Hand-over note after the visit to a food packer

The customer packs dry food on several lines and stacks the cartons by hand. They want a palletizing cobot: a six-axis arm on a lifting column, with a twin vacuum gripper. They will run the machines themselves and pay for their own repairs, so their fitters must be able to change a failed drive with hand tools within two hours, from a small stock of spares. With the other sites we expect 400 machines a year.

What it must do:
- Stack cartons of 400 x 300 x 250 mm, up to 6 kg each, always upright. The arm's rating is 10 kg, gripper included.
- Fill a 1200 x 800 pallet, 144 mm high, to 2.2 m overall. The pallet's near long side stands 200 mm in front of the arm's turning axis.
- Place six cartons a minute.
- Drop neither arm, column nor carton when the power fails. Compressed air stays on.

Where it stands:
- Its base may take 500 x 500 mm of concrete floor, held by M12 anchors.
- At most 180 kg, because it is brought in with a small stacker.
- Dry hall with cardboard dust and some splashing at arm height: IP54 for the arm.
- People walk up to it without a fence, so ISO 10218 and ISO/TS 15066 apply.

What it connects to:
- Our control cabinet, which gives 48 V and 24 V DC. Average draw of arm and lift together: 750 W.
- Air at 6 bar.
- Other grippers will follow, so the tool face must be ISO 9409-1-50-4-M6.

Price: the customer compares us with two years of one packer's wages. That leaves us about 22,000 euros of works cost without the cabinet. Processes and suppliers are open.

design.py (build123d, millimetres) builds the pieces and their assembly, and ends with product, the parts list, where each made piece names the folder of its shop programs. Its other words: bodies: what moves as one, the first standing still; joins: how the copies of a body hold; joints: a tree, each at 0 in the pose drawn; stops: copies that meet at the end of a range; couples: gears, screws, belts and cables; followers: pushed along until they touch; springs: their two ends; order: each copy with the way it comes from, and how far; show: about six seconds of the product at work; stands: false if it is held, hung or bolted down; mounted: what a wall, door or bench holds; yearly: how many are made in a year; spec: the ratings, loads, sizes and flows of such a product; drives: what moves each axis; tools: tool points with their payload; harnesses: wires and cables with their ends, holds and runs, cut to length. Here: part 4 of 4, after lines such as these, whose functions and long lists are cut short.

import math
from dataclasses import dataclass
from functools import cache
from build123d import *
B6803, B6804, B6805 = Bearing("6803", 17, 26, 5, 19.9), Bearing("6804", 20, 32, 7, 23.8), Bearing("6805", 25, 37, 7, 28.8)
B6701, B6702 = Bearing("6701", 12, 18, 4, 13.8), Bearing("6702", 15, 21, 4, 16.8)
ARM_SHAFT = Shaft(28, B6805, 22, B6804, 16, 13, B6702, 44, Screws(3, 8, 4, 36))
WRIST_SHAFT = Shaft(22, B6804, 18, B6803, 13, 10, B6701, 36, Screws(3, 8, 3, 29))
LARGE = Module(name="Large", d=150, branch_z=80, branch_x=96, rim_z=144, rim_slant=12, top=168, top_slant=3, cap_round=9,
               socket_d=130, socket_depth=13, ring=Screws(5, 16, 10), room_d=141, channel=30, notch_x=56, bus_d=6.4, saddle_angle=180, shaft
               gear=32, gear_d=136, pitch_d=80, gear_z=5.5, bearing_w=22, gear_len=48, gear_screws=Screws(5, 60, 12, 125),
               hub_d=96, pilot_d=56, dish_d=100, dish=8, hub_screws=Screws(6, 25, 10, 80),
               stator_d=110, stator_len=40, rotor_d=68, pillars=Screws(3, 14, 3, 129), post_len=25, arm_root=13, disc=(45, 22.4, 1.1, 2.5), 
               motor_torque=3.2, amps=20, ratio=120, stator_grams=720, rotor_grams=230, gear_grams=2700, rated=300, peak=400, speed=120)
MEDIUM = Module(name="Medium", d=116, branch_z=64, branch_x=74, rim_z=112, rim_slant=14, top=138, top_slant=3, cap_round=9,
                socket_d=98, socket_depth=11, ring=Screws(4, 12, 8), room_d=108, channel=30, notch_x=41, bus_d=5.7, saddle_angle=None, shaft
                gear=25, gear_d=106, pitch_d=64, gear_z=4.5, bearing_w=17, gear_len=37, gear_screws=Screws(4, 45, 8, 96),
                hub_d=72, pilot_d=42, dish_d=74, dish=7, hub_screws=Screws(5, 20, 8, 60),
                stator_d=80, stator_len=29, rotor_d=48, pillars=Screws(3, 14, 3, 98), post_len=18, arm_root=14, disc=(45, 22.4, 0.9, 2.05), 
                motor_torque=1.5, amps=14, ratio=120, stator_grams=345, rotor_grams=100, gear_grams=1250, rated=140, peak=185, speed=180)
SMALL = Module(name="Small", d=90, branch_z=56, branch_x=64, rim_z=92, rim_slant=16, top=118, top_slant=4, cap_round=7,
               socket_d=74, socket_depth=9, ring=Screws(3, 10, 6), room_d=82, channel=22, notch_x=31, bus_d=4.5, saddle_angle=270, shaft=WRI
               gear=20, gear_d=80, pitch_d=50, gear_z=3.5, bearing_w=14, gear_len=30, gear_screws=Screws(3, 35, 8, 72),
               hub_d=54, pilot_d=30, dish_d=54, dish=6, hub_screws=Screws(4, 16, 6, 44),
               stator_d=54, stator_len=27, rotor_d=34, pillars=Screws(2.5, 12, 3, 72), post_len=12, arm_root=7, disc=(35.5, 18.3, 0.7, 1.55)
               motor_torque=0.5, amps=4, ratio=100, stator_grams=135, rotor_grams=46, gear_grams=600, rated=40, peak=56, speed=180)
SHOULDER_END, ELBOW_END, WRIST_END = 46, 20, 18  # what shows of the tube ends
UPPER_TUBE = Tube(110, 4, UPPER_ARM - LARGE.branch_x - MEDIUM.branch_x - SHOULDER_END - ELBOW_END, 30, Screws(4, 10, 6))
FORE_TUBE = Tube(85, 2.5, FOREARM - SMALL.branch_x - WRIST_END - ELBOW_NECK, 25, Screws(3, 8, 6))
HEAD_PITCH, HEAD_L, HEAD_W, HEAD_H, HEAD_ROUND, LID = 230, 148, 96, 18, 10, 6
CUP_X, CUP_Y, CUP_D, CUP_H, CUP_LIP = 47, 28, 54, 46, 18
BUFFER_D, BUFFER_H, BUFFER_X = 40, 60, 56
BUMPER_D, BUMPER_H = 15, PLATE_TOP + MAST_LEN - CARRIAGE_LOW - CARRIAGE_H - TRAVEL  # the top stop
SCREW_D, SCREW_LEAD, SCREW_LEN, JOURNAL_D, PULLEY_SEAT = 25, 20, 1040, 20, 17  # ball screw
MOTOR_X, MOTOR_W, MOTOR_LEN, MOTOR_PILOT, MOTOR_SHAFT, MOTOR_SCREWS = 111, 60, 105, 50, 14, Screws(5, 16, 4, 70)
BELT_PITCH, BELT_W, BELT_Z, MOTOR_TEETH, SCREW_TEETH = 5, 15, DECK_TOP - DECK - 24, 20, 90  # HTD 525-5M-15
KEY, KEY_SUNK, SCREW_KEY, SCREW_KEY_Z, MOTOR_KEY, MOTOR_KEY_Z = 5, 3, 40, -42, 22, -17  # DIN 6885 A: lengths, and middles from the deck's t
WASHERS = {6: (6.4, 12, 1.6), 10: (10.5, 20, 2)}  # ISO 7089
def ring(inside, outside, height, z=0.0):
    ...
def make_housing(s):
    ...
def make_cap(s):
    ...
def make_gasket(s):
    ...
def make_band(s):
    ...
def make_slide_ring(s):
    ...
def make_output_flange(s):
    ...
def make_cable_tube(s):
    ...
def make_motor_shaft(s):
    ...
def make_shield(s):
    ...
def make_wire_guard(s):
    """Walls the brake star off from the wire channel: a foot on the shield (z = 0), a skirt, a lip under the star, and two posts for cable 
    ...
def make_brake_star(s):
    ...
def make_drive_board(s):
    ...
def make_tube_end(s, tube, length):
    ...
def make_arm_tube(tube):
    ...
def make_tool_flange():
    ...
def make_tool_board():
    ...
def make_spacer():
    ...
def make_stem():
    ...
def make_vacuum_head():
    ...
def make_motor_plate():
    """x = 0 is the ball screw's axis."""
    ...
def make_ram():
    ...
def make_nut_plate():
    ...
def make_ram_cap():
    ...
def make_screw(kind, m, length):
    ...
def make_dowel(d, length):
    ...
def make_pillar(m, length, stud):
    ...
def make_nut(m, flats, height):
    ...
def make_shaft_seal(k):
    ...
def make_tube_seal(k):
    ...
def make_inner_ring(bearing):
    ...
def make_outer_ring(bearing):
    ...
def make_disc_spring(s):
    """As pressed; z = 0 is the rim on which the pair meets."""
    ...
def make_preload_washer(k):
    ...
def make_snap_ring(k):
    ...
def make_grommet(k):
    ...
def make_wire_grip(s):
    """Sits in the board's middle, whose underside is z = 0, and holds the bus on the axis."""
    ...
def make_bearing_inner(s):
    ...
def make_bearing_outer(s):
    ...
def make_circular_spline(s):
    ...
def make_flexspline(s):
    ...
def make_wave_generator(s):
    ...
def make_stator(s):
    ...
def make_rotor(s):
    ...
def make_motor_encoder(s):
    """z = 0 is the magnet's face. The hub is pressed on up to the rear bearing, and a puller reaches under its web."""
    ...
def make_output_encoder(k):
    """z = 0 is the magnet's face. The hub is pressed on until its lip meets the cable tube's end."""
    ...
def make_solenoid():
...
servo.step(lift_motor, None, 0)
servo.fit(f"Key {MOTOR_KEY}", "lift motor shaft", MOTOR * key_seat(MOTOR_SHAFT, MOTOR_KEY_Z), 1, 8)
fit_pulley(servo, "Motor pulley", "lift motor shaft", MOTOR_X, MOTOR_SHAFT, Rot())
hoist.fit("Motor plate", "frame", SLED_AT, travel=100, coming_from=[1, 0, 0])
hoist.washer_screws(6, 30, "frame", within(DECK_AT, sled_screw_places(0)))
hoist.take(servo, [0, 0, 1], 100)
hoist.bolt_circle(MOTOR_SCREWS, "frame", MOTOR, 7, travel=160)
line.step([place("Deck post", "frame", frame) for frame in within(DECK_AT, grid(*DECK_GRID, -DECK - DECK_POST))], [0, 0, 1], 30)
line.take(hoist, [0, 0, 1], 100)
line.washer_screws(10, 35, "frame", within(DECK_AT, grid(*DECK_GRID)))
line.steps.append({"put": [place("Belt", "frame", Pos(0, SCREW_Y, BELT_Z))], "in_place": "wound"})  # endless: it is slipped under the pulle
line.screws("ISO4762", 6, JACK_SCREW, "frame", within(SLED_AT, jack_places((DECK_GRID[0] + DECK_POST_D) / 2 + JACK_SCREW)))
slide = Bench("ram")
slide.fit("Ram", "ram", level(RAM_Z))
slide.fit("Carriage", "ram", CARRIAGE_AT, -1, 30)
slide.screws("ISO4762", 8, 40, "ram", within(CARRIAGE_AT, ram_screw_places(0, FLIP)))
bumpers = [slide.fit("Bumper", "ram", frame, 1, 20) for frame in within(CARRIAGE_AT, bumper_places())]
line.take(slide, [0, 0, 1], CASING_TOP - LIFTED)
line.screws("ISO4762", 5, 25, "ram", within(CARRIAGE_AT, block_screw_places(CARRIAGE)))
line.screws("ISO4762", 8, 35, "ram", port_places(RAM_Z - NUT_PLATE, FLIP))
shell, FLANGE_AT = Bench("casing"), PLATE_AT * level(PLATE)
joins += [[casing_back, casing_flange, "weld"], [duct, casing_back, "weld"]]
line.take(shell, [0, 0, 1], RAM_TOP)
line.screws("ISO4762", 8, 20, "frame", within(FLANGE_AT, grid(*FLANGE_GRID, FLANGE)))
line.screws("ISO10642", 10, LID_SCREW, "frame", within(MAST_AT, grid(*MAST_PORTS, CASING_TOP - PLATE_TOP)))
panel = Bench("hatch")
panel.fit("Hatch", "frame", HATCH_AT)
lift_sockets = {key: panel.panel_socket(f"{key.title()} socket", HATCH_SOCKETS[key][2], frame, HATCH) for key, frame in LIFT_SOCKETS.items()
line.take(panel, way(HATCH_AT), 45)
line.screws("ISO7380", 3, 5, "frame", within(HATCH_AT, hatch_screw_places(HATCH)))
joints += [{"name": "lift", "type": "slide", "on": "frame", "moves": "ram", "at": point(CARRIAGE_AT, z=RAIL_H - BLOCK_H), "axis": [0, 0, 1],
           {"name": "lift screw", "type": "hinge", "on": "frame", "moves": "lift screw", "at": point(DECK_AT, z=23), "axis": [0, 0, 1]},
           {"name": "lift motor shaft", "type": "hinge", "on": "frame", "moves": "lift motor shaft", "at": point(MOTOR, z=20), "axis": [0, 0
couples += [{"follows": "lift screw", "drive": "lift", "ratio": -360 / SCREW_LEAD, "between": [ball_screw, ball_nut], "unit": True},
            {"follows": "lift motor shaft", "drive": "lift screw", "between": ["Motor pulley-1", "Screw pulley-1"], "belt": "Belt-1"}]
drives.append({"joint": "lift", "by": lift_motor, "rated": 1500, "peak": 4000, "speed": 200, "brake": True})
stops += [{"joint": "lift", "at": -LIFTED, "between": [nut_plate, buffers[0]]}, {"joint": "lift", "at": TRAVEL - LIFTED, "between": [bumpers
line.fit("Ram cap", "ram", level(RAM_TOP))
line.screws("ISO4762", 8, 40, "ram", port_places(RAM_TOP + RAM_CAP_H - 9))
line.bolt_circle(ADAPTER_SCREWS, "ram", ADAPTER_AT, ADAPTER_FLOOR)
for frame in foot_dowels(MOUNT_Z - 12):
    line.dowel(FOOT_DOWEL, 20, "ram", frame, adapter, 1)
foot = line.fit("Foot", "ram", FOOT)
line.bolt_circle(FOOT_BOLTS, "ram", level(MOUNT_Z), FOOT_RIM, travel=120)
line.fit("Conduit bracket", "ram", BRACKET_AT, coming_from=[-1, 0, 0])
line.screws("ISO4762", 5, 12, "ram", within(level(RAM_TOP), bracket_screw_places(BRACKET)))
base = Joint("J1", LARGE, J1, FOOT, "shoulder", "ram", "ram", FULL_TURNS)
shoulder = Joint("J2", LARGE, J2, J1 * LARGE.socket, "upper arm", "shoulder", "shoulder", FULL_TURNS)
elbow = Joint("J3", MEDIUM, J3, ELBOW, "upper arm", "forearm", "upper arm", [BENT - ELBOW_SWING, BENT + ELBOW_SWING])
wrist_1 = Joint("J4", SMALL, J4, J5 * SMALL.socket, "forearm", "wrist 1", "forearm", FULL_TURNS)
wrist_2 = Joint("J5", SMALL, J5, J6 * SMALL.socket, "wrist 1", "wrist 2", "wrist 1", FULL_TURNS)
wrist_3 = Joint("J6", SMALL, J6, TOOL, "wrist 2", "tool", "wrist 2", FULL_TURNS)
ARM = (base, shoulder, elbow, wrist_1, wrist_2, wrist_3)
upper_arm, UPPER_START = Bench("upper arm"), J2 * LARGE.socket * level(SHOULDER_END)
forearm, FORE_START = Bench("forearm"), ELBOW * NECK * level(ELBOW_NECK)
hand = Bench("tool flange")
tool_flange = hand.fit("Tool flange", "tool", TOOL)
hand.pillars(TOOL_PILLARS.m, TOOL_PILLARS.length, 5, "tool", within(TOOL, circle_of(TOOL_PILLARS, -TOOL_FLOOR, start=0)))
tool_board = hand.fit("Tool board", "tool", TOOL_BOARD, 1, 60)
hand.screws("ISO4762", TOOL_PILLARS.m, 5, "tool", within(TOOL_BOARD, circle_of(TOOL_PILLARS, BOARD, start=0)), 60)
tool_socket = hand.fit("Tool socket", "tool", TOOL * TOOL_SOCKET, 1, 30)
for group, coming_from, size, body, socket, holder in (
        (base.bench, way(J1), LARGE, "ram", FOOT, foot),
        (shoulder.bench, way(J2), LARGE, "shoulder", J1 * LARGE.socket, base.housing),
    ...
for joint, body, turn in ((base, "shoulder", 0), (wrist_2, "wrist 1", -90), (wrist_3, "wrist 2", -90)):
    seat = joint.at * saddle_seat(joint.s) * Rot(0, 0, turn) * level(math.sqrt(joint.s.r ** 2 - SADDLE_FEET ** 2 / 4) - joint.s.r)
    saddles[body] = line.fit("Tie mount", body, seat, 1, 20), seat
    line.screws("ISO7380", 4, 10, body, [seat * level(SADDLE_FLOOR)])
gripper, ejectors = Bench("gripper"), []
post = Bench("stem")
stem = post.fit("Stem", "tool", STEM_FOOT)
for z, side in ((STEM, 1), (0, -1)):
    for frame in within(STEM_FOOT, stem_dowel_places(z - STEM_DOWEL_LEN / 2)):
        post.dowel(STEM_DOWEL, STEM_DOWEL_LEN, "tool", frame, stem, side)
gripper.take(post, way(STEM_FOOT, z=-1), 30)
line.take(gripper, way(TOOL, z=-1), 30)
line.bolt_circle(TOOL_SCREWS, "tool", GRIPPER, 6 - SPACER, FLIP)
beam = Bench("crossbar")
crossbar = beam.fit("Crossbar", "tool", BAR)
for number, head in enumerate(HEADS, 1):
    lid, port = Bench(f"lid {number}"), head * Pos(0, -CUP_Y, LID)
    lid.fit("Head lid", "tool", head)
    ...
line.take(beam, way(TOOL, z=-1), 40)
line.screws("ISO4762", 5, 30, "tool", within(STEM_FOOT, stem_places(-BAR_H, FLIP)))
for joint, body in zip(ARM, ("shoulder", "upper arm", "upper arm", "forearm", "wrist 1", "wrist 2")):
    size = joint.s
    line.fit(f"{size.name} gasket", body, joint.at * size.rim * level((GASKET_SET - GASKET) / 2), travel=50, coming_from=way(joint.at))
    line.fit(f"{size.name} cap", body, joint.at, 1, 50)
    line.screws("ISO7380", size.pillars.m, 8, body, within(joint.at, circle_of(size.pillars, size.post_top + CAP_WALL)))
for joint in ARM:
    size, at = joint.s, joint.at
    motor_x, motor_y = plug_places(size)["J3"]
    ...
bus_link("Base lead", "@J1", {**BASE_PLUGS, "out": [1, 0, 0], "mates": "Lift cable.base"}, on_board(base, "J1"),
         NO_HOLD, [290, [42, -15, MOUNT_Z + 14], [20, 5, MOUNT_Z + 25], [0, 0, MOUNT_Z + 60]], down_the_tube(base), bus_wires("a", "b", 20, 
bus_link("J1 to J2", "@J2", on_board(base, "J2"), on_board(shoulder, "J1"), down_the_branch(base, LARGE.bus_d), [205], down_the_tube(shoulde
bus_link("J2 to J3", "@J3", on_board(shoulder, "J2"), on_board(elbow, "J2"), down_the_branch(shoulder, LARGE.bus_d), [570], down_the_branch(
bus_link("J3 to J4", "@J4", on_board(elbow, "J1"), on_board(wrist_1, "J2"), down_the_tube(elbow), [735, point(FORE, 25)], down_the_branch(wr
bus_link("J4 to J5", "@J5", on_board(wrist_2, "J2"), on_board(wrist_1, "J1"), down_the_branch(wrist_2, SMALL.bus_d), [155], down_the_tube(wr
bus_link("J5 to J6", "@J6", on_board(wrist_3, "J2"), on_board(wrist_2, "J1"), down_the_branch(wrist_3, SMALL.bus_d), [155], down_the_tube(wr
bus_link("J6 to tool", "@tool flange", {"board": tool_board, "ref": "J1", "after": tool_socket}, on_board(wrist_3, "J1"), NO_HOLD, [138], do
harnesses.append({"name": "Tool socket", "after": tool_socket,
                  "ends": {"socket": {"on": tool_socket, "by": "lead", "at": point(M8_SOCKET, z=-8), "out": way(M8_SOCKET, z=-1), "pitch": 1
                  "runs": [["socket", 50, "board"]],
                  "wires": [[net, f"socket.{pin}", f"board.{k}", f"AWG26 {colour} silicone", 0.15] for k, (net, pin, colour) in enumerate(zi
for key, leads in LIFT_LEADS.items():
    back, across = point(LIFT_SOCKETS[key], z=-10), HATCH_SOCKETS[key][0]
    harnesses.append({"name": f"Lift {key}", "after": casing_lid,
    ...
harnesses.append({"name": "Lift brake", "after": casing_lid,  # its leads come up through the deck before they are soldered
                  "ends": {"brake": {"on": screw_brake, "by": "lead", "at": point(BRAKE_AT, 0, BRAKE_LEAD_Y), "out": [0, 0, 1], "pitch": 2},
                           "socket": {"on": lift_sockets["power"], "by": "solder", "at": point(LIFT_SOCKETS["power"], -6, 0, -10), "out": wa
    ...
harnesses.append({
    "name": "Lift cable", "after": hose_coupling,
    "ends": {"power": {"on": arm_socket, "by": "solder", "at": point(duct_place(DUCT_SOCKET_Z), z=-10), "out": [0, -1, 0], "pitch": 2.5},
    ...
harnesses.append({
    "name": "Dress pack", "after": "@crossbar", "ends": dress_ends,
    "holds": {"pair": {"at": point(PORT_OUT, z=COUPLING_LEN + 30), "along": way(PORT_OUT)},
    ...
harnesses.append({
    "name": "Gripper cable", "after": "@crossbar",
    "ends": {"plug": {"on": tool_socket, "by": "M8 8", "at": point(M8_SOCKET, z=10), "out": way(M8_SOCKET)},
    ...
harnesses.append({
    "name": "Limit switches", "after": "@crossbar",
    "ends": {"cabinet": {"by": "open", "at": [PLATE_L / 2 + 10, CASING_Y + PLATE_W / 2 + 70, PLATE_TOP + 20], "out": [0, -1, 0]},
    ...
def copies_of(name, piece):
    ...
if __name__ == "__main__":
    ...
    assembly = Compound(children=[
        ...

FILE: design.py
        *copies_of("Motor plate", make_motor_plate()),  # Motor plate
        *copies_of("Nut plate", make_nut_plate()),  # Nut plate
        *copies_of("Ram", make_ram()),  # Ram
        *copies_of("Ram cap", make_ram_cap()),  # Ram cap
        *copies_of("Shoulder tube end", make_tube_end(LARGE, UPPER_TUBE, SHOULDER_END)),  # Shoulder tube end
        *copies_of("Small band", make_band(SMALL)),  # Small band

        *copies_of("Small bearing shield", make_shield(SMALL)),  # Small bearing shield
        *copies_of("Small brake star", make_brake_star(SMALL)),  # Small brake star
        *copies_of("Small cable tube", make_cable_tube(SMALL)),  # Small cable tube
        *copies_of("Small cap", make_cap(SMALL)),  # Small cap
        *copies_of("Small drive board", make_drive_board(SMALL)),  # Small drive board
        *copies_of("Small gasket", make_gasket(SMALL)),  # Small gasket
        *copies_of("Small housing", make_housing(SMALL)),  # Small housing
        *copies_of("Small motor shaft", make_motor_shaft(SMALL)),  # Small motor shaft
        *copies_of("Small output flange", make_output_flange(SMALL)),  # Small output flange
        *copies_of("Small slide ring", make_slide_ring(SMALL)),  # Small slide ring
        *copies_of("Stem", make_stem()),  # Stem
        *copies_of("Tool board", make_tool_board()),  # Tool board
        *copies_of("Tool flange", make_tool_flange()),  # Tool flange
        *copies_of("Tool spacer", make_spacer()),  # Tool spacer
        *copies_of("Upper arm tube", make_arm_tube(UPPER_TUBE)),  # Upper arm tube
        *copies_of("Vacuum head", make_vacuum_head()),  # Vacuum head
        *copies_of("Wrist tube end", make_tube_end(SMALL, FORE_TUBE, WRIST_END)),  # Wrist tube end
        *copies_of("Wrist wire guard", make_wire_guard(SMALL)),  # Wrist wire guard
        *copies_of("Air bulkhead", make_panel_socket(12, 16, 17, 14, 4)),  # Air bulkhead
        *copies_of("Arm grommet", make_grommet(ARM_SHAFT)),  # Arm grommet
        *copies_of("Arm motor encoder ring", make_motor_encoder(LARGE)),  # Arm motor encoder ring
        *copies_of("Arm output encoder ring", make_output_encoder(ARM_SHAFT)),  # Arm output encoder ring
        *copies_of("Arm preload washer", make_preload_washer(ARM_SHAFT)),  # Arm preload washer
        *copies_of("Arm shaft seal", make_shaft_seal(ARM_SHAFT)),  # Arm shaft seal
        *copies_of("Arm snap ring", make_snap_ring(ARM_SHAFT)),  # Arm snap ring
        *copies_of("Arm socket", make_panel_socket(20, 10, 28, 22)),  # Arm socket
        *copies_of("Arm tube seal", make_tube_seal(ARM_SHAFT)),  # Arm tube seal
        *copies_of("Ball nut", make_ball_nut()),  # Ball nut
        *copies_of("Ball screw", make_ball_screw()),  # Ball screw
        *copies_of("Bearing 6701 inner ring", make_inner_ring(B6701)),  # Bearing 6701 inner ring
        *copies_of("Bearing 6701 outer ring", make_outer_ring(B6701)),  # Bearing 6701 outer ring
        *copies_of("Bearing 6702 inner ring", make_inner_ring(B6702)),  # Bearing 6702 inner ring
        *copies_of("Bearing 6702 outer ring", make_outer_ring(B6702)),  # Bearing 6702 outer ring
        *copies_of("Bearing 6803 inner ring", make_inner_ring(B6803)),  # Bearing 6803 inner ring
        *copies_of("Bearing 6803 outer ring", make_outer_ring(B6803)),  # Bearing 6803 outer ring
        *copies_of("Bearing 6804 inner ring", make_inner_ring(B6804)),  # Bearing 6804 inner ring
        *copies_of("Bearing 6804 outer ring", make_outer_ring(B6804)),  # Bearing 6804 outer ring
        *copies_of("Bearing 6805 inner ring", make_inner_ring(B6805)),  # Bearing 6805 inner ring
        *copies_of("Bearing 6805 outer ring", make_outer_ring(B6805)),  # Bearing 6805 outer ring
        *copies_of("Bearing nut", make_nut(JOURNAL_D, 30, 11)),  # Bearing nut
        *copies_of("Belt", make_belt()),  # Belt
        *copies_of("Buffer", make_buffer(BUFFER_D, BUFFER_H, 8)),  # Buffer
        *copies_of("Bumper", make_buffer(BUMPER_D, BUMPER_H, 4)),  # Bumper
        *copies_of("Clip post", make_clip_post()),  # Clip post
        *copies_of("Conduit clip", make_conduit_clip()),  # Conduit clip
        *copies_of("Conduit elbow", make_conduit_elbow()),  # Conduit elbow
        *copies_of("Cup bellows", make_cup_bellows()),  # Cup bellows
        *copies_of("Cup lip", make_cup_lip()),  # Cup lip
        *copies_of("Deck post", make_deck_post()),  # Deck post
        *copies_of("Ejector", make_ejector()),  # Ejector
        *copies_of("Ejector valve", make_valve()),  # Ejector valve
        *copies_of("Encoder socket", make_panel_socket(16, 10, 21, 14)),  # Encoder socket
        *copies_of("Forearm strap", make_tube_clamp(FORE_TUBE)),  # Forearm strap
        *copies_of("Hose coupling", make_hose_coupling()),  # Hose coupling
        *copies_of("Key 22", make_key(MOTOR_KEY)),  # Key 22
        *copies_of("Key 40", make_key(SCREW_KEY)),  # Key 40
        *copies_of("Large circular spline", make_circular_spline(LARGE)),  # Large circular spline
        *copies_of("Large disc spring", make_disc_spring(LARGE)),  # Large disc spring
        *copies_of("Large flexspline", make_flexspline(LARGE)),  # Large flexspline
        *copies_of("Large output bearing inner ring", make_bearing_inner(LARGE)),  # Large output bearing inner ring
        *copies_of("Large output bearing outer ring", make_bearing_outer(LARGE)),  # Large output bearing outer ring
        *copies_of("Large rotor", make_rotor(LARGE)),  # Large rotor
        *copies_of("Large stator", make_stator(LARGE)),  # Large stator
        *copies_of("Large wave generator", make_wave_generator(LARGE)),  # Large wave generator
        *copies_of("Large wire grip", make_wire_grip(LARGE)),  # Large wire grip
        *copies_of("Lift motor", make_lift_motor()),  # Lift motor
        *copies_of("Lift motor shaft", make_lift_motor_shaft()),  # Lift motor shaft
        *copies_of("Limit switch", make_limit_switch()),  # Limit switch
        *copies_of("Medium circular spline", make_circular_spline(MEDIUM)),  # Medium circular spline
        *copies_of("Medium disc spring", make_disc_spring(MEDIUM)),  # Medium disc spring
        *copies_of("Medium flexspline", make_flexspline(MEDIUM)),  # Medium flexspline
        *copies_of("Medium output bearing inner ring", make_bearing_inner(MEDIUM)),  # Medium output bearing inner ring
        *copies_of("Medium output bearing outer ring", make_bearing_outer(MEDIUM)),  # Medium output bearing outer ring
        *copies_of("Medium rotor", make_rotor(MEDIUM)),  # Medium rotor
        *copies_of("Medium stator", make_stator(MEDIUM)),  # Medium stator
        *copies_of("Medium wave generator", make_wave_generator(MEDIUM)),  # Medium wave generator
        *copies_of("Medium wire grip", make_wire_grip(MEDIUM)),  # Medium wire grip
        *copies_of("Motor pulley", make_pulley(MOTOR_TEETH, MOTOR_SHAFT)),  # Motor pulley
        *copies_of("Panel nut M12", make_nut(12, 16, 3)),  # Panel nut M12
        *copies_of("Panel nut M16", make_nut(16, 19, 3)),  # Panel nut M16
        *copies_of("Panel nut M20", make_nut(20, 24, 3)),  # Panel nut M20
        *copies_of("Power socket", make_panel_socket(20, 10, 28, 22)),  # Power socket
        *copies_of("Rail", make_rail()),  # Rail
        *copies_of("Runner block", make_runner_block()),  # Runner block
        *copies_of("Screw brake", make_screw_brake()),  # Screw brake
        *copies_of("Screw brake disc", make_screw_brake_disc()),  # Screw brake disc
        *copies_of("Screw pulley", make_pulley(SCREW_TEETH, PULLEY_SEAT)),  # Screw pulley
        *copies_of("Small circular spline", make_circular_spline(SMALL)),  # Small circular spline
        *copies_of("Small disc spring", make_disc_spring(SMALL)),  # Small disc spring
        *copies_of("Small flexspline", make_flexspline(SMALL)),  # Small flexspline
        *copies_of("Small output bearing inner ring", make_bearing_inner(SMALL)),  # Small output bearing inner ring
        *copies_of("Small output bearing outer ring", make_bearing_outer(SMALL)),  # Small output bearing outer ring
        *copies_of("Small rotor", make_rotor(SMALL)),  # Small rotor
        *copies_of("Small stator", make_stator(SMALL)),  # Small stator
        *copies_of("Small wave generator", make_wave_generator(SMALL)),  # Small wave generator
        *copies_of("Small wire grip", make_wire_grip(SMALL)),  # Small wire grip
        *copies_of("Solenoid coil", make_solenoid()),  # Solenoid coil
        *copies_of("Solenoid plunger", make_plunger()),  # Solenoid plunger
        *copies_of("Support bearing", make_support_rings()),  # Support bearing
        *copies_of("Support housing", make_support_housing()),  # Support housing
        *copies_of("Tie mount", make_tie_mount()),  # Tie mount
        *copies_of("Tool socket", make_panel_socket(8, 8, 12, 10)),  # Tool socket
        *copies_of("Upper arm strap", make_tube_clamp(UPPER_TUBE)),  # Upper arm strap
        *copies_of("Washer M10", ring(*WASHERS[10])),  # Washer M10
        *copies_of("Washer M6", ring(*WASHERS[6])),  # Washer M6
        *copies_of("Wrist grommet", make_grommet(WRIST_SHAFT)),  # Wrist grommet
        *copies_of("Wrist motor encoder ring", make_motor_encoder(SMALL)),  # Wrist motor encoder ring
        *copies_of("Wrist output encoder ring", make_output_encoder(WRIST_SHAFT)),  # Wrist output encoder ring
        *copies_of("Wrist preload washer", make_preload_washer(WRIST_SHAFT)),  # Wrist preload washer
        *copies_of("Wrist shaft seal", make_shaft_seal(WRIST_SHAFT)),  # Wrist shaft seal
        *copies_of("Wrist snap ring", make_snap_ring(WRIST_SHAFT)),  # Wrist snap ring
        *copies_of("Wrist tube seal", make_tube_seal(WRIST_SHAFT)),  # Wrist tube seal
        *copies_of("Button screw M2.5x5", make_screw("ISO7380", 2.5, 5)),  # Button screw M2.5x5
        *copies_of("Button screw M2.5x8", make_screw("ISO7380", 2.5, 8)),  # Button screw M2.5x8
        *copies_of("Button screw M3x5", make_screw("ISO7380", 3, 5)),  # Button screw M3x5
        *copies_of("Button screw M3x8", make_screw("ISO7380", 3, 8)),  # Button screw M3x8
        *copies_of("Button screw M4x10", make_screw("ISO7380", 4, 10)),  # Button screw M4x10
        *copies_of("Button screw M4x16", make_screw("ISO7380", 4, 16)),  # Button screw M4x16
        *copies_of("Button screw M8x12", make_screw("ISO7380", 8, 12)),  # Button screw M8x12
        *copies_of("Cap screw M10x35", make_screw("ISO4762", 10, 35)),  # Cap screw M10x35
        *copies_of("Cap screw M2.5x5", make_screw("ISO4762", 2.5, 5)),  # Cap screw M2.5x5
        *copies_of("Cap screw M3x35", make_screw("ISO4762", 3, 35)),  # Cap screw M3x35
        *copies_of("Cap screw M3x8", make_screw("ISO4762", 3, 8)),  # Cap screw M3x8
        *copies_of("Cap screw M4x16", make_screw("ISO4762", 4, 16)),  # Cap screw M4x16
        *copies_of("Cap screw M4x25", make_screw("ISO4762", 4, 25)),  # Cap screw M4x25
        *copies_of("Cap screw M4x45", make_screw("ISO4762", 4, 45)),  # Cap screw M4x45
        *copies_of("Cap screw M5x12", make_screw("ISO4762", 5, 12)),  # Cap screw M5x12
        *copies_of("Cap screw M5x16", make_screw("ISO4762", 5, 16)),  # Cap screw M5x16
        *copies_of("Cap screw M5x20", make_screw("ISO4762", 5, 20)),  # Cap screw M5x20
        *copies_of("Cap screw M5x25", make_screw("ISO4762", 5, 25)),  # Cap screw M5x25
        *copies_of("Cap screw M5x30", make_screw("ISO4762", 5, 30)),  # Cap screw M5x30
        *copies_of("Cap screw M5x60", make_screw("ISO4762", 5, 60)),  # Cap screw M5x60
        *copies_of("Cap screw M6x20", make_screw("ISO4762", 6, 20)),  # Cap screw M6x20
        *copies_of("Cap screw M6x25", make_screw("ISO4762", 6, 25)),  # Cap screw M6x25
        *copies_of("Cap screw M6x30", make_screw("ISO4762", 6, 30)),  # Cap screw M6x30
        *copies_of("Cap screw M6x35", make_screw("ISO4762", 6, 35)),  # Cap screw M6x35
        *copies_of("Cap screw M6x40", make_screw("ISO4762", 6, 40)),  # Cap screw M6x40
        *copies_of("Cap screw M8x20", make_screw("ISO4762", 8, 20)),  # Cap screw M8x20
        *copies_of("Cap screw M8x25", make_screw("ISO4762", 8, 25)),  # Cap screw M8x25
        *copies_of("Cap screw M8x30", make_screw("ISO4762", 8, 30)),  # Cap screw M8x30
        *copies_of("Cap screw M8x35", make_screw("ISO4762", 8, 35)),  # Cap screw M8x35
        *copies_of("Cap screw M8x40", make_screw("ISO4762", 8, 40)),  # Cap screw M8x40
        *copies_of("Countersunk screw M10x35", make_screw("ISO10642", 10, 35)),  # Countersunk screw M10x35
        *copies_of("Countersunk screw M10x45", make_screw("ISO10642", 10, 45)),  # Countersunk screw M10x45
        *copies_of("Countersunk screw M3x10", make_screw("ISO10642", 3, 10)),  # Countersunk screw M3x10
        *copies_of("Countersunk screw M3x8", make_screw("ISO10642", 3, 8)),  # Countersunk screw M3x8
        *copies_of("Countersunk screw M4x10", make_screw("ISO10642", 4, 10)),  # Countersunk screw M4x10
        *copies_of("Countersunk screw M4x12", make_screw("ISO10642", 4, 12)),  # Countersunk screw M4x12
        *copies_of("Countersunk screw M5x16", make_screw("ISO10642", 5, 16)),  # Countersunk screw M5x16
        *copies_of("Dowel 3x8", make_dowel(3, 8)),  # Dowel 3x8
        *copies_of("Dowel 5x16", make_dowel(5, 16)),  # Dowel 5x16
        *copies_of("Dowel 6x12", make_dowel(6, 12)),  # Dowel 6x12
        *copies_of("Dowel 8x20", make_dowel(8, 20)),  # Dowel 8x20
        *copies_of("Pillar M2.5x12x10", make_pillar(2.5, 12, 10)),  # Pillar M2.5x12x10
        *copies_of("Pillar M2.5x12x6", make_pillar(2.5, 12, 6)),  # Pillar M2.5x12x6
        *copies_of("Pillar M2.5x5x5", make_pillar(2.5, 5, 5)),  # Pillar M2.5x5x5
        *copies_of("Pillar M3x14x10", make_pillar(3, 14, 10)),  # Pillar M3x14x10
        *copies_of("Pillar M3x18x6", make_pillar(3, 18, 6)),  # Pillar M3x18x6
        *copies_of("Pillar M3x25x6", make_pillar(3, 25, 6)),  # Pillar M3x25x6
        *copies_of("Set screw M5x6", make_screw("ISO4026", 5, 6)),  # Set screw M5x6
    ])

product = {
    "name": "Palletizing cobot on a lifting column",
    "yearly": 400,
    "pieces": pieces, "bodies": bodies, "joins": joins, "joints": joints, "couples": couples, "followers": followers, "drives": drives, "stops": stops, "springs": springs,
    "harnesses": harnesses,
    "order": groups + line.steps,
    "tools": [{"on": tool_flange, "at": point(GRIPPER), "payload_kg": 10}],
    "stands": False, "mounted": pads,
    "show": [{"move": {"lift": -200, "J2": -20, "J3": 22, "J4": 2}, "seconds": 1.2},
             {"move": {"lift": -50, "J2": 10, "J3": 14, "J4": 24}, "seconds": 0.9},
             {"move": {"lift": -240, "J1": -90, "J2": 5, "J3": 25, "J4": 30, "J5": 15, "J6": 70}, "seconds": 1.2},
             {"move": {"lift": -500, "J1": -90, "J2": -74, "J3": 67, "J4": -7, "J5": 0, "J6": 90}, "seconds": 1.5},
             {"move": {"lift": 0, "J1": 0, "J2": 0, "J3": 0, "J4": 0, "J5": 0, "J6": 0}, "seconds": 2.6}],
    "spec": {"grams": 144000,  # 29 kg of arm; gripper, lift and foot plate are an estimate
             "flows": [{"of": "air", "bar": 0.8, "in": point(head, CUP_X, CUP_Y, -HEAD_H), "out": point(head, 0, -CUP_Y, LID), "bore": 4}
                       for head in HEADS],  # from a cup to its ejector; the 0.8 bar are suction, not pressure
             "volts": 48, "watts": 750,  # 350 for the arm at work and 400 for the lift
             "ip": 54,  # the arm alone: the lift's casing and duct are unsealed
             "mates": [[tool_flange, "PCD 50"], [foot, "PCD 170"]]},
}
